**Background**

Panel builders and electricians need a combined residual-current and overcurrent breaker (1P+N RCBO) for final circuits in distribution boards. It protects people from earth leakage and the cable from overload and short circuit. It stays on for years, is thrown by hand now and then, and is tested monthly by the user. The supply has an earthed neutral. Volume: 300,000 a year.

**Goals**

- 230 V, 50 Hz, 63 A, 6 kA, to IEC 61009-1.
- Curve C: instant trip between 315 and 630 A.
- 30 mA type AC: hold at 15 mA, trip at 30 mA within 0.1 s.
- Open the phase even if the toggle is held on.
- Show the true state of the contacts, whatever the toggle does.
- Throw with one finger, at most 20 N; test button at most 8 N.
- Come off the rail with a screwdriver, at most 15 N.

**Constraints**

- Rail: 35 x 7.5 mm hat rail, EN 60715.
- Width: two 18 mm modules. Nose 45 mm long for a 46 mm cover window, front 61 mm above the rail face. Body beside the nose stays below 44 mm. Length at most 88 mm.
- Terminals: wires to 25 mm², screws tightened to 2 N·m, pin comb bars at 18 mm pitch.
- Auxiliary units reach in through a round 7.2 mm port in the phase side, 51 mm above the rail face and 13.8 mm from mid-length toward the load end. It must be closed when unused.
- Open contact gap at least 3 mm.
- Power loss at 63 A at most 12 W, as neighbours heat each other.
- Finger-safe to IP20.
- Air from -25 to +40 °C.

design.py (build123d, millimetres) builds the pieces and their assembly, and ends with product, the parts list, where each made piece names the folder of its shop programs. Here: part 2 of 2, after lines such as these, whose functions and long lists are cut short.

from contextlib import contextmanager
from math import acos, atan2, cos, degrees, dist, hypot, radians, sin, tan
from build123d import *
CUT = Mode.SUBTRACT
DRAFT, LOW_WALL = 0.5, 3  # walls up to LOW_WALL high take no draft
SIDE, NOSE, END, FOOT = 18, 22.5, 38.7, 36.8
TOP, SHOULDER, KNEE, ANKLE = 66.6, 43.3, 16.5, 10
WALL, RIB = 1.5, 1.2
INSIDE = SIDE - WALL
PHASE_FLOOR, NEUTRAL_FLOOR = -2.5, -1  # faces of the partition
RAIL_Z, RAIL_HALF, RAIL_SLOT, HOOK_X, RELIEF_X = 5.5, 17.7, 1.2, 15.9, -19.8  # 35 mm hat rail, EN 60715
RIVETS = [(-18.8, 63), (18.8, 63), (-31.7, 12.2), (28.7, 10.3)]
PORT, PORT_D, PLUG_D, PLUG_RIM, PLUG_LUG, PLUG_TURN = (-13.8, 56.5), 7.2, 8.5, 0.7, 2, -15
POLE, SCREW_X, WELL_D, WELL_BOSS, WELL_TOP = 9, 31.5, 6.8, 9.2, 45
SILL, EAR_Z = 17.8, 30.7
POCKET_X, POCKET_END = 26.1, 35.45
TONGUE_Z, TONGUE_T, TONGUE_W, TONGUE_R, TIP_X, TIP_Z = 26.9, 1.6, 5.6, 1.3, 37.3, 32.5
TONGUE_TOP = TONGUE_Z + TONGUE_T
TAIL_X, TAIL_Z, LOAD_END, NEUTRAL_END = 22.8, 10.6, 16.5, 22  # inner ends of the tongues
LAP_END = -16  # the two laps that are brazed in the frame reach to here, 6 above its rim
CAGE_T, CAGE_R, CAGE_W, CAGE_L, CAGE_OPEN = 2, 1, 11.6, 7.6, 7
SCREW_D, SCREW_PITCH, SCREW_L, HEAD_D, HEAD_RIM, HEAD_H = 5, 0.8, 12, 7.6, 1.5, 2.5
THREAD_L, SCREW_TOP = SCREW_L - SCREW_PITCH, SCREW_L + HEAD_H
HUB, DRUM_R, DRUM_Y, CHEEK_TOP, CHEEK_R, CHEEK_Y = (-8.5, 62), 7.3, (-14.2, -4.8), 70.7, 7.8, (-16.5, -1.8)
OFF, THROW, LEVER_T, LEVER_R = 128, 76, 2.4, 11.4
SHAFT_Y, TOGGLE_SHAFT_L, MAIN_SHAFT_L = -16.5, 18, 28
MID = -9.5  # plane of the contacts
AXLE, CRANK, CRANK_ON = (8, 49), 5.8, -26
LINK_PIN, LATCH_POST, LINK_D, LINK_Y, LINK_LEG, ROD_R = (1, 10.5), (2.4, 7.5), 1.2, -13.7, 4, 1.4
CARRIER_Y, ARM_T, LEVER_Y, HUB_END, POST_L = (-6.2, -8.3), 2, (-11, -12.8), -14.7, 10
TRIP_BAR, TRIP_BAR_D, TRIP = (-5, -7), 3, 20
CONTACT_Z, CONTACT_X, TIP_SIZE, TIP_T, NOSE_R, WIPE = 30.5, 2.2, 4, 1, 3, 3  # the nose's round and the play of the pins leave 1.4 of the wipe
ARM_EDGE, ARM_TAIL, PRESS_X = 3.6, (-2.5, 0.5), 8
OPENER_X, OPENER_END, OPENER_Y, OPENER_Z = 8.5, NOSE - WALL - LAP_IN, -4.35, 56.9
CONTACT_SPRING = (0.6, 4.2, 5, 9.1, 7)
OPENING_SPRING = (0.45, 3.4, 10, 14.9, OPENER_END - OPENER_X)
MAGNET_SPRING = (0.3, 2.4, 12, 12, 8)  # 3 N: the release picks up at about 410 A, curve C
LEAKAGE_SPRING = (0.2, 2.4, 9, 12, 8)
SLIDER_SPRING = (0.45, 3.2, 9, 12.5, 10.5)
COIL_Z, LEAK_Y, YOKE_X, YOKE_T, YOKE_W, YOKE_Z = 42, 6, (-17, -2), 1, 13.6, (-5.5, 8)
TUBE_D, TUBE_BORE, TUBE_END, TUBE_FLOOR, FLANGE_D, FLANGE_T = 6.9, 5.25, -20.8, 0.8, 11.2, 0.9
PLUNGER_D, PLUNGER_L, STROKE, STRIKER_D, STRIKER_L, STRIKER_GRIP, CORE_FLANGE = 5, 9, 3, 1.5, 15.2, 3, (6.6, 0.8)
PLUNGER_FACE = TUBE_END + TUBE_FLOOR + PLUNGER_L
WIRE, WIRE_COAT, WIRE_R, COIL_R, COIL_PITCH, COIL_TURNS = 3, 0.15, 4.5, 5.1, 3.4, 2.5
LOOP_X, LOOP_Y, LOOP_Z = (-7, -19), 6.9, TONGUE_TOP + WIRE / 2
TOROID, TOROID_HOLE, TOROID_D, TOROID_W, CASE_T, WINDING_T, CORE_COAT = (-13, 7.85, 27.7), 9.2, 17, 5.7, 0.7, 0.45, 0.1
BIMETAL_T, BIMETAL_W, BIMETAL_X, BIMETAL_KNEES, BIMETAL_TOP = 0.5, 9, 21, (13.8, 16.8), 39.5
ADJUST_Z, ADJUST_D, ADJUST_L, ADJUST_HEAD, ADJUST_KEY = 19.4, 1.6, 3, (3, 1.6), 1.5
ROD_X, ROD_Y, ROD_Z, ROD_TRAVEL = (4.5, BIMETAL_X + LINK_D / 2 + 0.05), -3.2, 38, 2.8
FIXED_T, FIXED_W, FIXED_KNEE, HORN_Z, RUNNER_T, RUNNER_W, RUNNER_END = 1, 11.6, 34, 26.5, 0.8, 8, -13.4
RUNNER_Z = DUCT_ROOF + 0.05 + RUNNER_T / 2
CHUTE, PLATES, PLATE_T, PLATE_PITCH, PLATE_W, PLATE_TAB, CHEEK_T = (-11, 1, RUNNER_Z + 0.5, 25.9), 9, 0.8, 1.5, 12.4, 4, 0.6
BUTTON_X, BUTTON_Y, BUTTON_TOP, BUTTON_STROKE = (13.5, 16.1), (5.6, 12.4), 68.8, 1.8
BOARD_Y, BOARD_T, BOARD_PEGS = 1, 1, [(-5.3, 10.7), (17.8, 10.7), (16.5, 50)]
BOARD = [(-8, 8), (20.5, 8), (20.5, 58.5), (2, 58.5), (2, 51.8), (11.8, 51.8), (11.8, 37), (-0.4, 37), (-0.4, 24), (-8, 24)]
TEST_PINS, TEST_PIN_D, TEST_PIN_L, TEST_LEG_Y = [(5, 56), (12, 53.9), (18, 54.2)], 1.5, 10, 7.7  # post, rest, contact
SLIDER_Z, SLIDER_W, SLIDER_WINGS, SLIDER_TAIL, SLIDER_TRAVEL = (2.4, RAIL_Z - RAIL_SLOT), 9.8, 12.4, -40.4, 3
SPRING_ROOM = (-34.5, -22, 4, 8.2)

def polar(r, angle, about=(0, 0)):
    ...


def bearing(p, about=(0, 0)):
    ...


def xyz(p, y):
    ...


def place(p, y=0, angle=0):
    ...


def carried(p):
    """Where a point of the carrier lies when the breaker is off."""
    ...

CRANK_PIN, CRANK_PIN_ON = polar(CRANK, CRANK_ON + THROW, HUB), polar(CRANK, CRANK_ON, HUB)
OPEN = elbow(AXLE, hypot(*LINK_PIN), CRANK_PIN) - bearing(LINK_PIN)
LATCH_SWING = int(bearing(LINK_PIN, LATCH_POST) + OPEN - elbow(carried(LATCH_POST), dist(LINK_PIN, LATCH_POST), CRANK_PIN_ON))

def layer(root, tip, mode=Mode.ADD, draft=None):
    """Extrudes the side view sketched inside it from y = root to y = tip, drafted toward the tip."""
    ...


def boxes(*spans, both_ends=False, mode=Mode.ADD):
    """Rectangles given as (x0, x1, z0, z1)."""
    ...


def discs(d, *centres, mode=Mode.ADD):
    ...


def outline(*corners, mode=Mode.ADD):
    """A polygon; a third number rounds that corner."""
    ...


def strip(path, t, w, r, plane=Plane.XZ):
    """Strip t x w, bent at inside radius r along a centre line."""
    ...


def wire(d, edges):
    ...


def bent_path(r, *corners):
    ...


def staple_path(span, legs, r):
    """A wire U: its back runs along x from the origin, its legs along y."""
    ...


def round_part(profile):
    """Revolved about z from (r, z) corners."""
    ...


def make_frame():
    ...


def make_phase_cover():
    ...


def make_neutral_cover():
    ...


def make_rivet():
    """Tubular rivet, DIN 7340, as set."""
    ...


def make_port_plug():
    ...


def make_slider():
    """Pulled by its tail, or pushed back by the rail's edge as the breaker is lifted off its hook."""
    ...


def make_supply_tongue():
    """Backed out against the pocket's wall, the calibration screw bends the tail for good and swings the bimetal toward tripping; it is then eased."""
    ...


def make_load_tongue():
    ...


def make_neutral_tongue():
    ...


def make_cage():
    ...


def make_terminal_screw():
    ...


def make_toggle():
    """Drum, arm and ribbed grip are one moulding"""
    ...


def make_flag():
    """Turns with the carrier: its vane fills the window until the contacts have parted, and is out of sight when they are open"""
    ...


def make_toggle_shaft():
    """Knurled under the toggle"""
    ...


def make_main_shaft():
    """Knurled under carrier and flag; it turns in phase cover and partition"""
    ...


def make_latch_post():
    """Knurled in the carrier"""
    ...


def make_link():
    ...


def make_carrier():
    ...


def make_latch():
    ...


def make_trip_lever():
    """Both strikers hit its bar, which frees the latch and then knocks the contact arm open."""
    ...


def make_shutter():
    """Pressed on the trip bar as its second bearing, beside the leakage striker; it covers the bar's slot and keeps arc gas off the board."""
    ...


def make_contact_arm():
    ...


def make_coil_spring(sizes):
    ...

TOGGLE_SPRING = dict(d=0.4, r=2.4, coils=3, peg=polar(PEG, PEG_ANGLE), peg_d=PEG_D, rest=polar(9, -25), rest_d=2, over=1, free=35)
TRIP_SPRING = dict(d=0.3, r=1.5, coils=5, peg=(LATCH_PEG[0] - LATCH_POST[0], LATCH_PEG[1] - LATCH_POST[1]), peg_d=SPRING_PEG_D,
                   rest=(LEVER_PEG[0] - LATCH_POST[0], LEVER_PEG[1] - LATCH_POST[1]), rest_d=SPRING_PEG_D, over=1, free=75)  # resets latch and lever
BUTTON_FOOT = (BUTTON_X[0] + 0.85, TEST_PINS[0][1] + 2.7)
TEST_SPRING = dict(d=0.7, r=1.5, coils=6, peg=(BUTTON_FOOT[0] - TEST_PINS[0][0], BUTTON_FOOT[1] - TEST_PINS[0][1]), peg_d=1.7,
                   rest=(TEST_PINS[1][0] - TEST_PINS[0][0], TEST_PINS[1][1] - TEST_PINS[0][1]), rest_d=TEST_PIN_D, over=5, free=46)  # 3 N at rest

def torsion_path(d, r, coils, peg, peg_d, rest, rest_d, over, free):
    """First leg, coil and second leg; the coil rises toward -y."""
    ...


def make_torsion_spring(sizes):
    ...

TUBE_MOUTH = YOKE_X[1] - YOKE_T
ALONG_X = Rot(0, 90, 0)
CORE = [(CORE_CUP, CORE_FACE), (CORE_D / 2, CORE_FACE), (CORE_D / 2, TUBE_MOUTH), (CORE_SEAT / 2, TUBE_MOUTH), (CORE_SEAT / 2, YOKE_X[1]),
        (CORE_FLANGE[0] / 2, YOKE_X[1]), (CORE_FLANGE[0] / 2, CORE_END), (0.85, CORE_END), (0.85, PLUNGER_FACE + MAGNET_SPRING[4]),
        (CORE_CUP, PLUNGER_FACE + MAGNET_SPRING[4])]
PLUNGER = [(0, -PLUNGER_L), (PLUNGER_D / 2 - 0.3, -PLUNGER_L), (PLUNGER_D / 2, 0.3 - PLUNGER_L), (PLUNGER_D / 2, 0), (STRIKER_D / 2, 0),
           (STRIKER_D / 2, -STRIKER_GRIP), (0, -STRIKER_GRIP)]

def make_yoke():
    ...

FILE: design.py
def tube_profile(flanges=()):
    floor = TUBE_END + TUBE_FLOOR
    return [(0, TUBE_END), (TUBE_D / 2, TUBE_END), *flanges, (TUBE_BORE / 2, TUBE_MOUTH), (TUBE_BORE / 2, floor), (0, floor)]


def make_coil_tube():
    return round_part(tube_profile([(TUBE_D / 2, TUBE_MOUTH)]))


WINDING_X = YOKE_X[0] + YOKE_T + 0.1 + FLANGE_T, TUBE_MOUTH - FLANGE_T


def make_trip_bobbin():
    r, rim, (z0, z1) = TUBE_D / 2, FLANGE_D / 2, WINDING_X
    return round_part(tube_profile([(r, z0 - FLANGE_T), (rim, z0 - FLANGE_T), (rim, z0), (r, z0), (r, z1), (rim, z1), (rim, TUBE_MOUTH)]))


def make_trip_coil():
    return round_part([(TUBE_D / 2, WINDING_X[0]), (FLANGE_D / 2 - 0.3, WINDING_X[0]), (FLANGE_D / 2 - 0.3, WINDING_X[1]), (TUBE_D / 2, WINDING_X[1])])


def make_core():
    return round_part(CORE)


def make_plunger():
    return round_part(PLUNGER)


def make_pin(d, length, chamfer_=0.2):
    return round_part([(0, 0), (d / 2 - chamfer_, 0), (d / 2, chamfer_), (d / 2, length - chamfer_), (d / 2 - chamfer_, length), (0, length)])


def series_coil_path():
    """Lap along the phase loop's leg, bend, riser, turns, and lead to the fixed contact."""
    x, lap, z = TUBE_MOUTH - FIXED_T - WIRE / 2 - COIL_PITCH * COIL_TURNS, LOOP_X[0] - WIRE, LOOP_Z - COIL_Z
    turns = Edge.make_helix(COIL_PITCH, COIL_PITCH * COIL_TURNS, COIL_R).moved(Plane((x, 0, 0), (0, 1, 0), (1, 0, 0)).location)
    lead = bent_path(WIRE_R, (lap, LAP_END - MID, z), (lap, COIL_R, z), (x, COIL_R, -WIRE_R), turns @ 0)
    return [*lead, turns, Edge.make_line(turns @ 1, turns @ 1 - Vector(0, 0, 6.5))]


def make_series_coil():
    return wire(WIRE, series_coil_path())


# ---------------------------------------------------------------- current path and arc chamber

FIXED_CONTACT = ([(TUBE_MOUTH - FIXED_T / 2, COIL_Z), (TUBE_MOUTH - FIXED_T / 2, FIXED_KNEE), (CONTACT_X - FIXED_T / 2, FIXED_KNEE),
                  (CONTACT_X - FIXED_T / 2, HORN_Z), (CHUTE[0] + 0.5, HORN_Z)], FIXED_T, FIXED_W, FIXED_T)
BIMETAL = ([(x - BIMETAL_T / 2, z) for x, z in ((TAIL_X, TAIL_Z), (TAIL_X, BIMETAL_KNEES[0]), (BIMETAL_X, BIMETAL_KNEES[1]), (BIMETAL_X, BIMETAL_TOP))],
           BIMETAL_T, BIMETAL_W, 2 * BIMETAL_T)
RUNNER_FOOT = TAIL_X - BIMETAL_T - RUNNER_T / 2
RUNNER = ([(RUNNER_END, RUNNER_Z), (4, RUNNER_Z), (14, HORN_Z), (RUNNER_FOOT, BIMETAL_KNEES[0] - 0.8), (RUNNER_FOOT, TAIL_Z)], RUNNER_T, RUNNER_W, 1)
PULL_ROD = (ROD_X[1] - ROD_X[0], [-INSIDE + 0.2 - ROD_Y] * 2, ROD_R)
PHASE_LOOP = (LOOP_X[0] - LOOP_X[1], [LAP_END - LOOP_Y] * 2, WIRE_R)
BRAID_T, BRAID_W, BRAID_Y, BRAID_Z = 1.2, 10, -10.8, (30, 36.5)  # hangs in a loop
BRAID_LAP, BRAID_X = [carried((ARM_EDGE + BRAID_T / 2, z)) for z in (-7.2, -10.5)], BIMETAL_X - BIMETAL_T - BRAID_T / 2 - 0.02
BRAID = ([*BRAID_LAP, (BRAID_LAP[1][0], BRAID_Z[0]), (BRAID_X, BRAID_Z[0]), (BRAID_X, BRAID_Z[1])], BRAID_T, BRAID_W, 0.9)
PLATE_TAB_X = CHUTE[0] + 4
ARC_PLATE_HALF = [(CHUTE[0], PLATE_W / 2, 0.5), (PLATE_TAB_X, PLATE_W / 2), (PLATE_TAB_X, PLATE_W / 2 + CHEEK_T),
                  (PLATE_TAB_X + PLATE_TAB, PLATE_W / 2 + CHEEK_T), (PLATE_TAB_X + PLATE_TAB, PLATE_W / 2), (CHUTE[1] + 2, PLATE_W / 2, 0.5),
                  (CHUTE[1] + 2, 3.5, 0.5)]
ARC_PLATE = ARC_PLATE_HALF + [(CHUTE[1] - 6, 0, 1)] + [(x, -y, *r) for x, y, *r in reversed(ARC_PLATE_HALF)]
PLATE_ZS = [(RUNNER_Z + HORN_Z) / 2 + (k - (PLATES - 1) / 2) * PLATE_PITCH for k in range(PLATES)]
CHEEK_SLOTS = [(PLATE_TAB_X, PLATE_TAB_X + PLATE_TAB, z - PLATE_T / 2 + 0.02, z + PLATE_T / 2 - 0.02) for z in PLATE_ZS]


def make_fixed_contact():
    with BuildPart() as contact:
        add(strip(*FIXED_CONTACT))
        with Locations(Pos(TUBE_MOUTH, 0, COIL_Z) * ALONG_X):  # forked round the coil's tube
            Cylinder(TUBE_D / 2 + 0.05, 3 * FIXED_T, mode=CUT)
    return contact.part


def make_contact_tip():
    with BuildPart() as tip:
        with BuildSketch():
            RectangleRounded(TIP_SIZE, TIP_SIZE + 1, 0.5)
        extrude(amount=TIP_T)
    return tip.part


def make_bimetal():
    return strip(*BIMETAL)


def make_arc_runner():
    return strip(*RUNNER)


def make_braid():
    return strip(*BRAID)


def make_pull_rod():
    return wire(LINK_D, staple_path(*PULL_ROD))


def make_calibration_screw():
    with BuildPart() as screw:
        r, (head, high) = ADJUST_D / 2, ADJUST_HEAD
        add(round_part([(0, -ADJUST_L), (r - 0.2, -ADJUST_L), (r, 0.2 - ADJUST_L), (r, 0), (head / 2, 0), (head / 2, high), (0, high)]))
        with BuildSketch(Plane.XY.offset(high)):
            RegularPolygon(ADJUST_KEY / 2, 6, major_radius=False)
        extrude(amount=-0.9, mode=CUT)
    return screw.part


def make_arc_plate():
    with BuildPart() as plate:
        with BuildSketch():
            outline(*ARC_PLATE)
        extrude(amount=PLATE_T / 2, both=True)
    return plate.part


def make_chute_cheek():
    with BuildPart() as cheek:
        with layer(CHEEK_T / 2, -CHEEK_T / 2):
            boxes(CHUTE)
            boxes(*CHEEK_SLOTS, mode=CUT)
    return cheek.part


def make_phase_loop():
    return wire(WIRE, staple_path(*PHASE_LOOP))


NEUTRAL_L = 2 * (POCKET_X - 0.2)  # the neutral runs through unswitched


def make_neutral_bar():
    return make_pin(WIRE, NEUTRAL_L)


# ---------------------------------------------------------------- leakage side

def ring(inset):
    """Section of what lies in the toroid's case, inset from its walls."""
    r0, r1, z0, z1 = TOROID_HOLE / 2 + CASE_T + inset, TOROID_D / 2 - CASE_T - inset, CASE_T + inset - 0.05, TOROID_W - inset
    return [(r0, z0), (r1, z0), (r1, z1), (r0, z1)]


TOROID_LEADS = polar((TOROID_HOLE + TOROID_D) / 4, 35)


def make_toroid_core():
    """Its epoxy coat parts the ribbon's edges from the winding."""
    return round_part(ring(WINDING_T + 0.05 + CORE_COAT))


def make_toroid_winding():
    with BuildPart() as winding:
        with BuildSketch(Plane.XZ):
            outline(*ring(0.05))
            outline(*ring(WINDING_T + 0.05), mode=CUT)
        revolve(axis=Axis.Z)
        with Locations((*TOROID_LEADS, TOROID_W)):  # gap between start and finish
            Cylinder(0.4, 2, mode=CUT)
    return winding.part


def make_toroid_case():
    r0, r1, lean = TOROID_HOLE / 2, TOROID_D / 2, TOROID_W * tan(radians(DRAFT))
    return round_part([(r0 + lean, 0), (r1 - lean, 0), (r1, TOROID_W), (r1 - CASE_T + lean, TOROID_W), (r1 - CASE_T, CASE_T), (r0 + CASE_T, CASE_T),
                       (r0 + CASE_T - lean, TOROID_W), (r0, TOROID_W)])


def make_board():
    """Lies in its own xy; its y is the product's -z."""
    with BuildPart() as board:
        with BuildSketch():
            outline(*[(x, -z, 1) for x, z in BOARD])
            discs(2, *[(x, -z) for x, z in BOARD_PEGS], mode=CUT)
            discs(TEST_PIN_D + 0.1, *[(x, -z) for x, z in TEST_PINS], mode=CUT)
        extrude(amount=BOARD_T)
    return board.part


def make_test_button():
    (x0, x1), under = BUTTON_X, TOP - WALL
    with BuildPart() as button:
        for y in BUTTON_Y:
            with layer(sum(BUTTON_Y) / 2, y):
                outline((x0, BUTTON_TOP, 0.4), (x1, BUTTON_TOP, 0.4), (x1, TOP - 0.2), (x0 + 1.7, TOP - 0.2), (x0 + 1.7, BUTTON_FOOT[1] - 0.85, 0.8),
                        (x0, BUTTON_FOOT[1] - 0.85, 0.8), (x0, under - RIB), (x0 - 1.7, under - RIB), (x0 - 1.7, under), (x0, under))
    return button.part


if __name__ == "__main__":
    cage, screw, yoke, core, plunger = make_cage(), make_terminal_screw(), make_yoke(), make_core(), make_plunger()
    rivet, plate, cheek, neutral_tongue = make_rivet(), make_arc_plate(), make_chute_cheek(), make_neutral_tongue()
    striker, test_pin = make_pin(STRIKER_D, STRIKER_L), make_pin(TEST_PIN_D, TEST_PIN_L)
    terminals = [Pos(x, y, TONGUE_TOP) * Rot(0, 0, 0 if x > 0 else 180) for y in (-POLE, POLE) for x in (SCREW_X, -SCREW_X)]
    releases = [Pos(0, MID, COIL_Z), Pos(0, LEAK_Y, COIL_Z)]
    along_y, swung = Rot(-90, 0, 0), place(AXLE, 0, OPEN)
    toroid = Pos(TOROID) * ALONG_X * Pos(0, 0, -TOROID_W / 2)
    latch_pin = carried(LINK_PIN)
    spring_places = {"Toggle spring": place(HUB, PHASE_FLOOR - 0.3), "Trip spring": swung * place(LATCH_POST, LEVER_Y[1] - 0.25),
                     "Test spring": place(TEST_PINS[0], TEST_LEG_Y)}
    assembly = Compound(children=[
        Pos() * make_frame(),  # Frame-1
        Pos() * make_phase_cover(),  # Phase cover-1
        Pos() * make_neutral_cover(),  # Neutral cover-1
        *[place(p) * along_y * rivet for p in RIVETS],  # Rivet
        place(PORT, -SIDE, PLUG_TURN) * make_port_plug(),  # Port plug-1
        Pos(0, -POLE, 0) * make_slider(),  # Slider-1
        Pos(SPRING_ROOM[0], -POLE, SLIDER_Z[1] + 1.7) * ALONG_X * make_coil_spring(SLIDER_SPRING),  # Slider spring-1
        terminals[0] * make_supply_tongue(),  # Supply tongue-1
        terminals[1] * make_load_tongue(),  # Load tongue-1
        *[t * neutral_tongue for t in terminals[2:]],  # Neutral tongue
        *[t * cage for t in terminals],  # Cage
        *[t * screw for t in terminals],  # Terminal screw
        place(HUB) * make_toggle(),  # Toggle-1
        place(HUB, SHAFT_Y) * along_y * make_toggle_shaft(),  # Toggle shaft-1
        place(AXLE, SHAFT_Y) * along_y * make_main_shaft(),  # Main shaft-1
        spring_places["Toggle spring"] * make_torsion_spring(TOGGLE_SPRING),  # Toggle spring-1
        place(CRANK_PIN, LINK_Y, bearing(latch_pin, CRANK_PIN)) * make_link(),  # Link-1
        swung * make_carrier(),  # Carrier-1
        swung * make_flag(),  # Flag-1
        swung * place(LATCH_POST, CARRIER_Y[0] - POST_L) * along_y * make_latch_post(),  # Latch post-1
        swung * make_latch(),  # Latch-1
        swung * make_trip_lever(),  # Trip lever-1
        swung * make_shutter(),  # Shutter-1
        spring_places["Trip spring"] * make_torsion_spring(TRIP_SPRING),  # Trip spring-1
        swung * Pos(0, MID, 0) * make_contact_arm(),  # Contact arm-1
        swung * Pos(PRESS_X, MID, ARM_TAIL[1]) * make_coil_spring(CONTACT_SPRING),  # Contact spring-1
        Pos(OPENER_X, OPENER_Y, OPENER_Z) * ALONG_X * make_coil_spring(OPENING_SPRING),  # Opening spring-1
        *[r * yoke for r in releases],  # Yoke
        *[r * ALONG_X * core for r in releases],  # Core
        *[r * Pos(PLUNGER_FACE, 0, 0) * ALONG_X * plunger for r in releases],  # Plunger
        *[r * Pos(PLUNGER_FACE - STRIKER_GRIP, 0, 0) * ALONG_X * striker for r in releases],  # Striker
        releases[0] * ALONG_X * make_coil_tube(),  # Coil tube-1
        releases[0] * make_series_coil(),  # Series coil-1
        releases[0] * Pos(PLUNGER_FACE, 0, 0) * ALONG_X * make_coil_spring(MAGNET_SPRING),  # Magnet spring-1
        releases[1] * ALONG_X * make_trip_bobbin(),  # Trip bobbin-1
        releases[1] * ALONG_X * make_trip_coil(),  # Trip coil-1
        releases[1] * Pos(PLUNGER_FACE, 0, 0) * ALONG_X * make_coil_spring(LEAKAGE_SPRING),  # Leakage spring-1
        Pos(0, MID, 0) * make_fixed_contact(),  # Fixed contact-1
        Pos(CONTACT_X, MID, CONTACT_Z) * ALONG_X * make_contact_tip(),  # Contact tip-1
        Pos(0, MID, 0) * make_bimetal(),  # Bimetal-1
        Pos(0, MID, 0) * make_arc_runner(),  # Arc runner-1
        Pos(0, BRAID_Y, 0) * make_braid(),  # Braid-1
        Pos(POCKET_X - ADJUST_HEAD[1], -POLE, ADJUST_Z) * ALONG_X * make_calibration_screw(),  # Calibration screw-1
        Pos(ROD_X[0], ROD_Y, ROD_Z) * make_pull_rod(),  # Pull rod-1
        *[Pos(0, MID, z) * plate for z in PLATE_ZS],  # Arc plate
        *[Pos(0, MID + s * (PLATE_W + CHEEK_T) / 2, 0) * cheek for s in (1, -1)],  # Chute cheek
        Pos(LOOP_X[1], LOOP_Y, LOOP_Z) * make_phase_loop(),  # Phase loop-1
        Pos(-NEUTRAL_L / 2, POLE, TONGUE_Z - WIRE / 2) * ALONG_X * make_neutral_bar(),  # Neutral bar-1
        toroid * make_toroid_case(),  # Toroid case-1
        toroid * make_toroid_core(),  # Toroid core-1
        toroid * make_toroid_winding(),  # Toroid winding-1
        Pos(0, BOARD_Y, 0) * along_y * make_board(),  # Board-1
        *[place(p, BOARD_Y - 0.8) * along_y * test_pin for p in TEST_PINS],  # Test pin
        spring_places["Test spring"] * make_torsion_spring(TEST_SPRING),  # Test spring-1
        Pos() * make_test_button(),  # Test button-1
    ])


def made(name, material, finish, **more):
    return {name: {"folder": name.lower().replace(" ", "_"), "material": material, "finish": finish, **more}}


def copies(name, count):
    return [f"{name}-{k + 1}" for k in range(count)]


def hinge(name, on, at, y, span=None, clockwise=False, **more):
    return {"name": name, "type": "hinge", "on": on, "moves": name, "at": xyz(at, y), "axis": [0, 1 if clockwise else -1, 0],
            **({"range": span} if span else {}), **more}


def slide(name, at, axis, travel, **more):
    return {"name": name, "type": "slide", "on": "case", "moves": name, "at": at, "axis": axis, "range": [0, travel], **more}


def put(*names, way, travel=30):
    return {"put": [n if n[-1].isdigit() or n[0] == "@" else n + "-1" for n in names], "from": way, "travel": travel}


def terminal_steps(k, tongue, out):
    """The cage is slipped over the tongue's tip and lowered onto it; then the screw goes in."""
    return [{"put": [tongue]}, {"put": [f"Cage-{k}"], "path": [[0, 0, 5.5], [15 * out, 0, 0]]}, put(f"Terminal screw-{k}", way=UP)]


def release_steps(k, spring):
    return [{"group": f"plunger {k}", "steps": [{"put": [f"Plunger-{k}"]}, put(f"Striker-{k}", way=RIGHT)]}, put(f"@plunger {k}", way=RIGHT),
            put(spring, way=RIGHT)]


def lead(name, end, ref, run, *nets, **more):
    """Thin PTFE wires from a piece to pads of the board."""
    return {"name": name, "after": "Flag-1", "ends": {"far": end, "pads": {"board": "Board-1", "ref": ref}}, "runs": [["far", *run, "pads"]],
            "wires": [[net, f"far.{n}", f"pads.{n}", f"AWG30 PTFE {colour}", 0.06] for n, (net, colour) in enumerate(nets, 1)], **more}


def leg_tips(name, sizes):
    first, _, second = (spring_places[name] * e for e in torsion_path(**sizes))
    return tuple(first @ 0), tuple(second @ 1)


def spring(name, one, other):
    return {"copy": name + "-1", "from": one, "to": other}


FRONT, BACK, UP, DOWN, RIGHT, LEFT = [0, -1, 0], [0, 1, 0], [0, 0, 1], [0, 0, -1], [1, 0, 0], [-1, 0, 0]
CASE, SHELL, LEVERS, COPPER = "PA6-GF30 V0", "PA6 V0", "PBT-GF30 V0", "copper ETP"
IVORY, BLUE = "#e6e1dc plastic", "#0a74c4 plastic"
TERMINALS = [(x, y) for y in (-POLE, POLE) for x in (SCREW_X, -SCREW_X)]
TONGUES = ["Supply tongue-1", "Load tongue-1", *copies("Neutral tongue", 2)]
SWITCHED_ON = {"toggle": THROW, "latch": 0}  # under load the latch lifts 2 degrees off its rest onto the catch
SCREW_TURN = 360 * CAGE_OPEN / SCREW_PITCH

if __name__ == "__main__":
    toggle_tips, trip_tips, test_tips = (leg_tips(*s) for s in (("Toggle spring", TOGGLE_SPRING), ("Trip spring", TRIP_SPRING), ("Test spring", TEST_SPRING)))
    product = {
        "name": "1P+N RCBO, C63, 30 mA",
        "yearly": 300000,
        "pieces": {
            **made("Frame", CASE, IVORY), **made("Phase cover", CASE, IVORY), **made("Neutral cover", CASE, IVORY),
            **made("Port plug", SHELL, IVORY), **made("Slider", "acetal (POM)", IVORY),
            **made("Toggle", SHELL, BLUE), **made("Flag", SHELL, "red plastic"),
            **made("Test button", SHELL, "#ffbe1e plastic"),
            **made("Carrier", LEVERS, "#a98b62 plastic"), **made("Latch", LEVERS, "black plastic"), **made("Trip lever", LEVERS, "white plastic"),
            **made("Shutter", SHELL, "white plastic"),
            **made("Coil tube", LEVERS, "white plastic"), **made("Trip bobbin", LEVERS, "white plastic"), **made("Toroid case", SHELL, "black plastic"),
            **made("Supply tongue", COPPER, "tin", threads=[{"male": False, "d": ADJUST_D, "pitch": 0.35, "from": [TAIL_X - SCREW_X, 0, ADJUST_Z - TONGUE_TOP],
                                                             "to": [TAIL_X + TONGUE_T - SCREW_X, 0, ADJUST_Z - TONGUE_TOP]}]),
            **made("Load tongue", COPPER, "tin"), **made("Neutral tongue", COPPER, "tin"),
            **made("Cage", "steel DC01", "zinc steel", threads=[{"male": False, "d": SCREW_D, "pitch": SCREW_PITCH, "from": [0, 0, 0], "to": [0, 0, 2 * CAGE_T]}]),
            **made("Terminal screw", "bolt steel 23MnB4", "zinc steel",
                   threads=[{"male": True, "d": SCREW_D, "pitch": SCREW_PITCH, "from": [0, 0, 0], "to": [0, 0, THREAD_L]}]),
            **made("Contact arm", COPPER, "silver"), **made("Fixed contact", COPPER, "copper"), **made("Contact tip", "silver contact AgSnO2", "silver"),
            # these three are bare only at their laps, and enamelled or epoxy-coated between them
            **made("Series coil", COPPER, "copper"), **made("Phase loop", COPPER, "copper"), **made("Neutral bar", COPPER, "copper"),
            **made("Bimetal", "bimetal strip steel", "steel"),  # a low-resistance grade with a copper interlayer
            **made("Arc runner", "steel DC01", "copper"),
            **made("Arc plate", "steel DC01", "zinc steel"), **made("Chute cheek", "vulcanised fibre", "#9c3b2a plastic"),
            **made("Yoke", "steel DC01", "zinc steel"), **made("Core", "cold-heading steel C10C", "zinc steel"),
            **made("Plunger", "cold-heading steel C10C", "zinc steel"), **made("Striker", "brass C260", "brass"), **made("Test pin", "brass C260", "brass"),
            **{k: v for name in ("Toggle shaft", "Main shaft", "Latch post") for k, v in made(name, "cold-heading steel C10C", "zinc steel").items()},
            **made("Link", "stainless steel 304", "stainless steel"), **made("Pull rod", "stainless steel 304", "stainless steel"),  # hard-drawn wire
            **{k: v for name in ("Slider", "Contact", "Opening", "Magnet", "Leakage", "Toggle", "Trip", "Test")
               for k, v in made(name + " spring", "spring steel", "steel").items()},
            **made("Trip coil", "copper winding", "copper"), **made("Toroid winding", "copper winding", "copper"),
            **made("Toroid core", "nanocrystalline iron ribbon", "steel"), **made("Board", "FR4", "green plastic"),
            "Rivet": {"bought": "tubular rivet 4 x 0.4 x 34, DIN 7340, brass", "material": "brass", "finish": "brass", "grams": 1.3, "set": True},
            "Calibration screw": {"bought": "ISO4762 M1.6x3"},
            "Braid": {"bought": "flat copper braid 10 x 1.2, 6 mm2, of 0.05 strands", "material": "copper cord", "finish": "copper", "grams": 1.4}},
        "bodies": {
            "case": ["Frame-1"], "toggle": ["Toggle-1", "Toggle shaft-1"], "link": ["Link-1"], "carrier": ["Carrier-1", "Main shaft-1", "Latch post-1", "Flag-1"],
            "latch": ["Latch-1"], "trip": ["Trip lever-1", "Shutter-1"], "wipe": ["Contact arm-1"], "rod": ["Pull rod-1"],
            "magnet": ["Plunger-1", "Striker-1"], "leakage": ["Plunger-2", "Striker-2"], "button": ["Test button-1"], "slider": ["Slider-1"],
            **{f"screw {k}": [f"Terminal screw-{k}"] for k in range(1, 5)}, **{f"cage {k}": [f"Cage-{k}"] for k in range(1, 5)}},
        "joins": [
            *[[r, cover, "stake"] for r in copies("Rivet", 4) for cover in ("Phase cover-1", "Neutral cover-1")],
            ["Port plug-1", "Phase cover-1", "press"],  # bayonet lugs hold it in; the tight ribs only keep it from turning
            ["Calibration screw-1", "Supply tongue-1", "glue"],  # screwed in, set at the factory and locked with lacquer
            ["Toggle shaft-1", "Toggle-1", "press"], ["Main shaft-1", "Carrier-1", "press"], ["Flag-1", "Main shaft-1", "press"],
            ["Latch post-1", "Carrier-1", "press"], ["Shutter-1", "Trip lever-1", "press"],
            ["Striker-1", "Plunger-1", "crimp"], ["Striker-2", "Plunger-2", "crimp"],
            ["Core-1", "Yoke-1", "press"], ["Core-2", "Yoke-2", "press"], ["Trip coil-1", "Trip bobbin-1", "linked"],
            *[[p, cheek, "press"] for p in copies("Arc plate", PLATES) for cheek in copies("Chute cheek", 2)],
            # the laps of the main current path are resistance-brazed or welded, not soft-soldered
            ["Bimetal-1", "Supply tongue-1", "solder"], ["Arc runner-1", "Bimetal-1", "solder"], ["Braid-1", "Bimetal-1", "solder"],
            ["Braid-1", "Contact arm-1", "solder"],
            ["Contact tip-1", "Fixed contact-1", "solder"], ["Fixed contact-1", "Yoke-1", "solder"], ["Series coil-1", "Fixed contact-1", "solder"],
            ["Phase loop-1", "Series coil-1", "solder"], ["Phase loop-1", "Load tongue-1", "solder"],
            *[["Neutral bar-1", t, "solder"] for t in TONGUES[2:]],
            ["Toroid winding-1", "Toroid core-1", "linked"], ["Toroid winding-1", "Toroid case-1", "glue"],
            *[[p, "Board-1", "solder"] for p in copies("Test pin", 3)]],
        "joints": [
            hinge("toggle", "case", HUB, MID, [0, THROW], clockwise=True, after={"latch": 0}),
            hinge("link", "toggle", CRANK_PIN, LINK_Y + 2),
            hinge("carrier", "case", AXLE, sum(CARRIER_Y) / 2, clockwise=True),
            hinge("latch", "carrier", carried(LATCH_POST), sum(LEVER_Y) / 2, [0, LATCH_SWING], clockwise=True, after={"toggle": THROW, "leakage": STROKE}),
            hinge("trip", "carrier", AXLE, sum(LEVER_Y) / 2, [0, TRIP]),
            hinge("wipe", "carrier", AXLE, MID, [0, 14]),  # it has no stop of its own: the toggle's throw or the trip bar's blow ends it
            slide("rod", [ROD_X[0] + 12, ROD_Y, ROD_Z], RIGHT, ROD_TRAVEL, after=SWITCHED_ON, holds_by="load"),
            slide("magnet", [PLUNGER_FACE - 4, MID, COIL_Z], RIGHT, STROKE, after=SWITCHED_ON),
            slide("leakage", [PLUNGER_FACE - 4, LEAK_Y, COIL_Z], RIGHT, STROKE, after=SWITCHED_ON),
            slide("button", [BUTTON_FOOT[0], POLE, TOP - 3], DOWN, BUTTON_STROKE), slide("slider", [-28, -POLE, 3.4], LEFT, SLIDER_TRAVEL),
            *[{"name": f"screw {k}", "type": "hinge", "on": "case", "moves": f"screw {k}", "at": [x, y, TONGUE_TOP + SCREW_L + 1], "axis": DOWN,
               "range": [0, SCREW_TURN]} for k, (x, y) in enumerate(TERMINALS, 1)],
            *[slide(f"cage {k}", [x, y, TONGUE_Z], UP, CAGE_OPEN) for k, (x, y) in enumerate(TERMINALS, 1)]],
        "loops": [{"between": ["link", "latch"], "at": xyz(carried(LINK_PIN), sum(LEVER_Y) / 2), "axis": FRONT}],
        "couples": [{"follows": f"cage {k}", "drive": f"screw {k}", "ratio": SCREW_PITCH / 360, "between": [f"Cage-{k}", f"Terminal screw-{k}"]} for k in range(1, 5)],
        "followers": [{"joint": "trip", "between": ["Trip lever-1", "Striker-1", "Striker-2", "Pull rod-1", "Latch-1"], "toward": -1},
                      {"joint": "wipe", "between": ["Contact arm-1", "Contact tip-1", "Trip lever-1"], "toward": -1}],
        "stops": [
            {"joint": "toggle", "at": 0, "between": ["Carrier-1", "Frame-1"]}, {"joint": "toggle", "at": THROW, "between": ["Toggle-1", "Frame-1"]},
            {"joint": "latch", "at": 0, "between": ["Latch-1", "Carrier-1"]}, {"joint": "latch", "at": LATCH_SWING, "between": ["Carrier-1", "Frame-1"]},
            *[{"joint": "trip", "at": a, "between": ["Trip lever-1", "Carrier-1"]} for a in (0, TRIP)],
            *[{"joint": "rod", "at": a, "between": ["Pull rod-1", "Frame-1"]} for a in (0, ROD_TRAVEL)],
            *[{"joint": "button", "at": a, "between": ["Test button-1", "Frame-1"]} for a in (0, BUTTON_STROKE)],
            *[{"joint": "slider", "at": a, "between": ["Slider-1", "Frame-1"]} for a in (0, SLIDER_TRAVEL)],
            {"joint": "magnet", "at": 0, "between": ["Plunger-1", "Coil tube-1"]}, {"joint": "magnet", "at": STROKE, "between": ["Plunger-1", "Core-1"]},
            {"joint": "leakage", "at": 0, "between": ["Plunger-2", "Trip bobbin-1"]}, {"joint": "leakage", "at": STROKE, "between": ["Plunger-2", "Core-2"]},
            *[{"joint": f"cage {k}", "at": a, "between": [f"Cage-{k}", t]} for k, t in enumerate(TONGUES, 1) for a in (0, CAGE_OPEN)]],
        "slings": [["Braid-1", "case", "wipe"]],
        "springs": [
            spring("Toggle spring", ["toggle", toggle_tips[0]], ["case", toggle_tips[1]]),
            spring("Trip spring", ["latch", trip_tips[0]], ["trip", trip_tips[1]]),
            spring("Test spring", ["button", test_tips[0]], ["case", test_tips[1]]),
            spring("Contact spring", ["wipe", xyz(carried((PRESS_X, ARM_TAIL[1])), MID)], ["carrier", xyz(carried((PRESS_X, ARM_TAIL[1] + CONTACT_SPRING[4])), MID)]),
            spring("Opening spring", ["carrier", [OPENER_X, OPENER_Y, OPENER_Z]], ["case", [OPENER_END, OPENER_Y, OPENER_Z]]),
            spring("Magnet spring", ["magnet", [PLUNGER_FACE, MID, COIL_Z]], ["case", [PLUNGER_FACE + MAGNET_SPRING[4], MID, COIL_Z]]),
            spring("Leakage spring", ["leakage", [PLUNGER_FACE, LEAK_Y, COIL_Z]], ["case", [PLUNGER_FACE + LEAKAGE_SPRING[4], LEAK_Y, COIL_Z]]),
            spring("Slider spring", ["case", [SPRING_ROOM[0], -POLE, SLIDER_Z[1] + 1.7]], ["slider", [SPRING_ROOM[0] + SLIDER_SPRING[4], -POLE, SLIDER_Z[1] + 1.7]])],
        "harnesses": [
            # the board is fed on one side of the toroid, behind the contacts; only the test current goes round it
            lead("Phase lead", {"on": "Phase loop-1", "by": "solder", "at": [*polar(WIRE_R + WIRE / 2, 30, (LOOP_X[0] - WIRE_R, LOOP_Y - WIRE_R)), LOOP_Z], "out": RIGHT},
                 "J1", [12], ("LINE", "red")),
            lead("Neutral lead", {"on": TONGUES[2], "by": "solder", "at": [NEUTRAL_END + 1.5, POLE, TONGUE_TOP], "out": UP}, "J2", [14], ("N", "blue")),
            lead("Test lead", {"on": TONGUES[3], "by": "solder", "at": [-NEUTRAL_END - 1.5, POLE, TONGUE_TOP], "out": UP}, "J3",
                 [16, "dab", 40, [8, 12, 34]], ("RETURN", "blue"),
                 holds={"dab": {"by": "glue", "on": "Toroid case-1", "at": [TOROID[0], *polar(TOROID_D / 2 + 0.5, 50, TOROID[1:])], "along": RIGHT}}),
            lead("Trip coil leads", {"on": "Trip coil-1", "by": "lead", "at": [-6.5, LEAK_Y, COIL_Z - FLANGE_D / 2 + 0.3], "out": DOWN, "row": RIGHT, "pitch": 1.5},
                 "L1", [21], ("L", "yellow"), ("COIL", "yellow")),
            lead("Toroid leads", {"on": "Toroid winding-1", "by": "lead", "out": RIGHT, "row": BACK, "pitch": 1,
                                  "at": [TOROID[0] + TOROID_W / 2 - 0.05, TOROID[1] + TOROID_LEADS[1], TOROID[2] - TOROID_LEADS[0]]},
                 "L2", [12], ("REF", "black"), ("SENSE", "white"))],
        "order": [
            {"put": ["Frame-1"]}, put("Pull rod", way=FRONT),
            {"group": "carrier", "steps": [{"put": ["Carrier-1"]}, put("Main shaft", way=BACK), put("Latch post", way=FRONT), put("Opening spring", way=RIGHT)]},
            put("@carrier", way=FRONT, travel=40),
            {"group": "thermal", "steps": [
                {"put": ["Supply tongue-1"]}, put("Bimetal", way=LEFT), put("Arc runner", way=LEFT), put("Braid", way=LEFT), put("Contact arm", way=LEFT),
                put("Calibration screw", way=RIGHT), *terminal_steps(1, TONGUES[0], 1)[1:]]},
            put("@thermal", way=FRONT), {"put": ["Contact spring-1"], "from": FRONT, "travel": 20},
            {"group": "magnetic", "steps": [
                {"put": ["Fixed contact-1"]}, put("Contact tip", way=RIGHT), put("Series coil", way=LEFT), put("Yoke-1", way=UP),
                {"group": "tube", "steps": [{"put": ["Coil tube-1"]}, *release_steps(1, "Magnet spring")]},
                put("@tube", way=LEFT), put("Core-1", way=RIGHT)]},
            put("@magnetic", way=FRONT),
            {"group": "load", "steps": terminal_steps(2, TONGUES[1], -1)}, put("@load", way=FRONT),
            put("Trip lever", way=FRONT), put("Shutter", way=BACK),
            {"group": "board", "steps": [{"put": ["Board-1"]}, put(*copies("Test pin", 3), way=BACK)]}, put("@board", way=BACK),
            {"group": "sensor", "steps": [
                {"put": ["Phase loop-1"]},
                {"group": "toroid", "steps": [{"put": ["Toroid core-1"]}, {"put": ["Toroid winding-1"], "in_place": "wound"}, put("Toroid case", way=LEFT)]},
                {"put": ["@toroid"], "along": "Phase loop-1"}, put("Neutral bar", way=RIGHT, travel=60), put(*TONGUES[2:], way=UP),
                *terminal_steps(3, TONGUES[2], 1)[1:], *terminal_steps(4, TONGUES[3], -1)[1:]]},
            put("@sensor", way=BACK),
            {"group": "trip unit", "steps": [
                {"put": ["Trip bobbin-1"]}, {"put": ["Trip coil-1"], "in_place": "wound"}, put("Yoke-2", way=UP),
                *release_steps(2, "Leakage spring"), put("Core-2", way=RIGHT)]},
            put("@trip unit", way=BACK),
            {"group": "chute", "steps": [{"put": ["Chute cheek-1"]}, put(*copies("Arc plate", PLATES), way=FRONT), put("Chute cheek-2", way=FRONT)]},
            put("@chute", way=FRONT), put("Latch", way=FRONT), put("Trip spring", way=FRONT), put("Toggle spring", way=FRONT),
            {"group": "toggle", "steps": [{"put": ["Toggle-1"]}, put("Toggle shaft", way=FRONT, travel=40)]},
            put("@toggle", way=FRONT, travel=40), put("Link", way=FRONT),
            {"group": "catch", "steps": [{"put": ["Slider-1"]}, put("Slider spring", way=LEFT)]}, put("@catch", way=FRONT),
            put("Phase cover", way=FRONT), put("Flag", way=BACK), put("Test spring", way=BACK), put("Test button", way=BACK), put("Neutral cover", way=BACK),
            put(*copies("Rivet", 4), way=FRONT, travel=40),
            {"put": ["Port plug-1"], "turn": {"at": xyz(PORT, -SIDE), "axis": FRONT, "angle": 90}, "from": FRONT, "travel": 10}],
        "show": [
            {"move": {"screw 1": 1440, "screw 3": 1440}, "seconds": 1.2}, {"move": {"toggle": THROW, "latch": 0}, "seconds": 1.2},
            {"move": {"button": BUTTON_STROKE}, "seconds": 0.7}, {"move": {"leakage": STROKE}, "seconds": 0.2}, {"move": {"latch": LATCH_SWING}, "seconds": 0.3},
            {"move": {"toggle": 0, "latch": 0}, "seconds": 0.4}, {"move": {"button": 0, "leakage": 0}, "seconds": 0.6},
            {"move": {"slider": SLIDER_TRAVEL}, "seconds": 0.7}, {"move": {"slider": 0}, "seconds": 0.4}],
        "spec": {"mates": [["Frame-1", "DIN foot", [0, -POLE, RAIL_Z], DOWN], ["Cage-1", "comb terminal", [END, -POLE, (SILL + TONGUE_Z) / 2], RIGHT]],
                 "volts": 230, "amps": 63, "hz": 50, "ka": 6,  # the marked ratings, which a type test has yet to prove
                 "watts_lost": 9, "ip": 20, "size": [79, 2 * SIDE, 74], "grams": 162, "work": [{"drive": "toggle", "by": "finger", "out": "carrier", "travel": 21}],
                 "swap": {"pull": UP, "grip": "Frame-1", "release": "slider", "live": False, "tools": True}}}
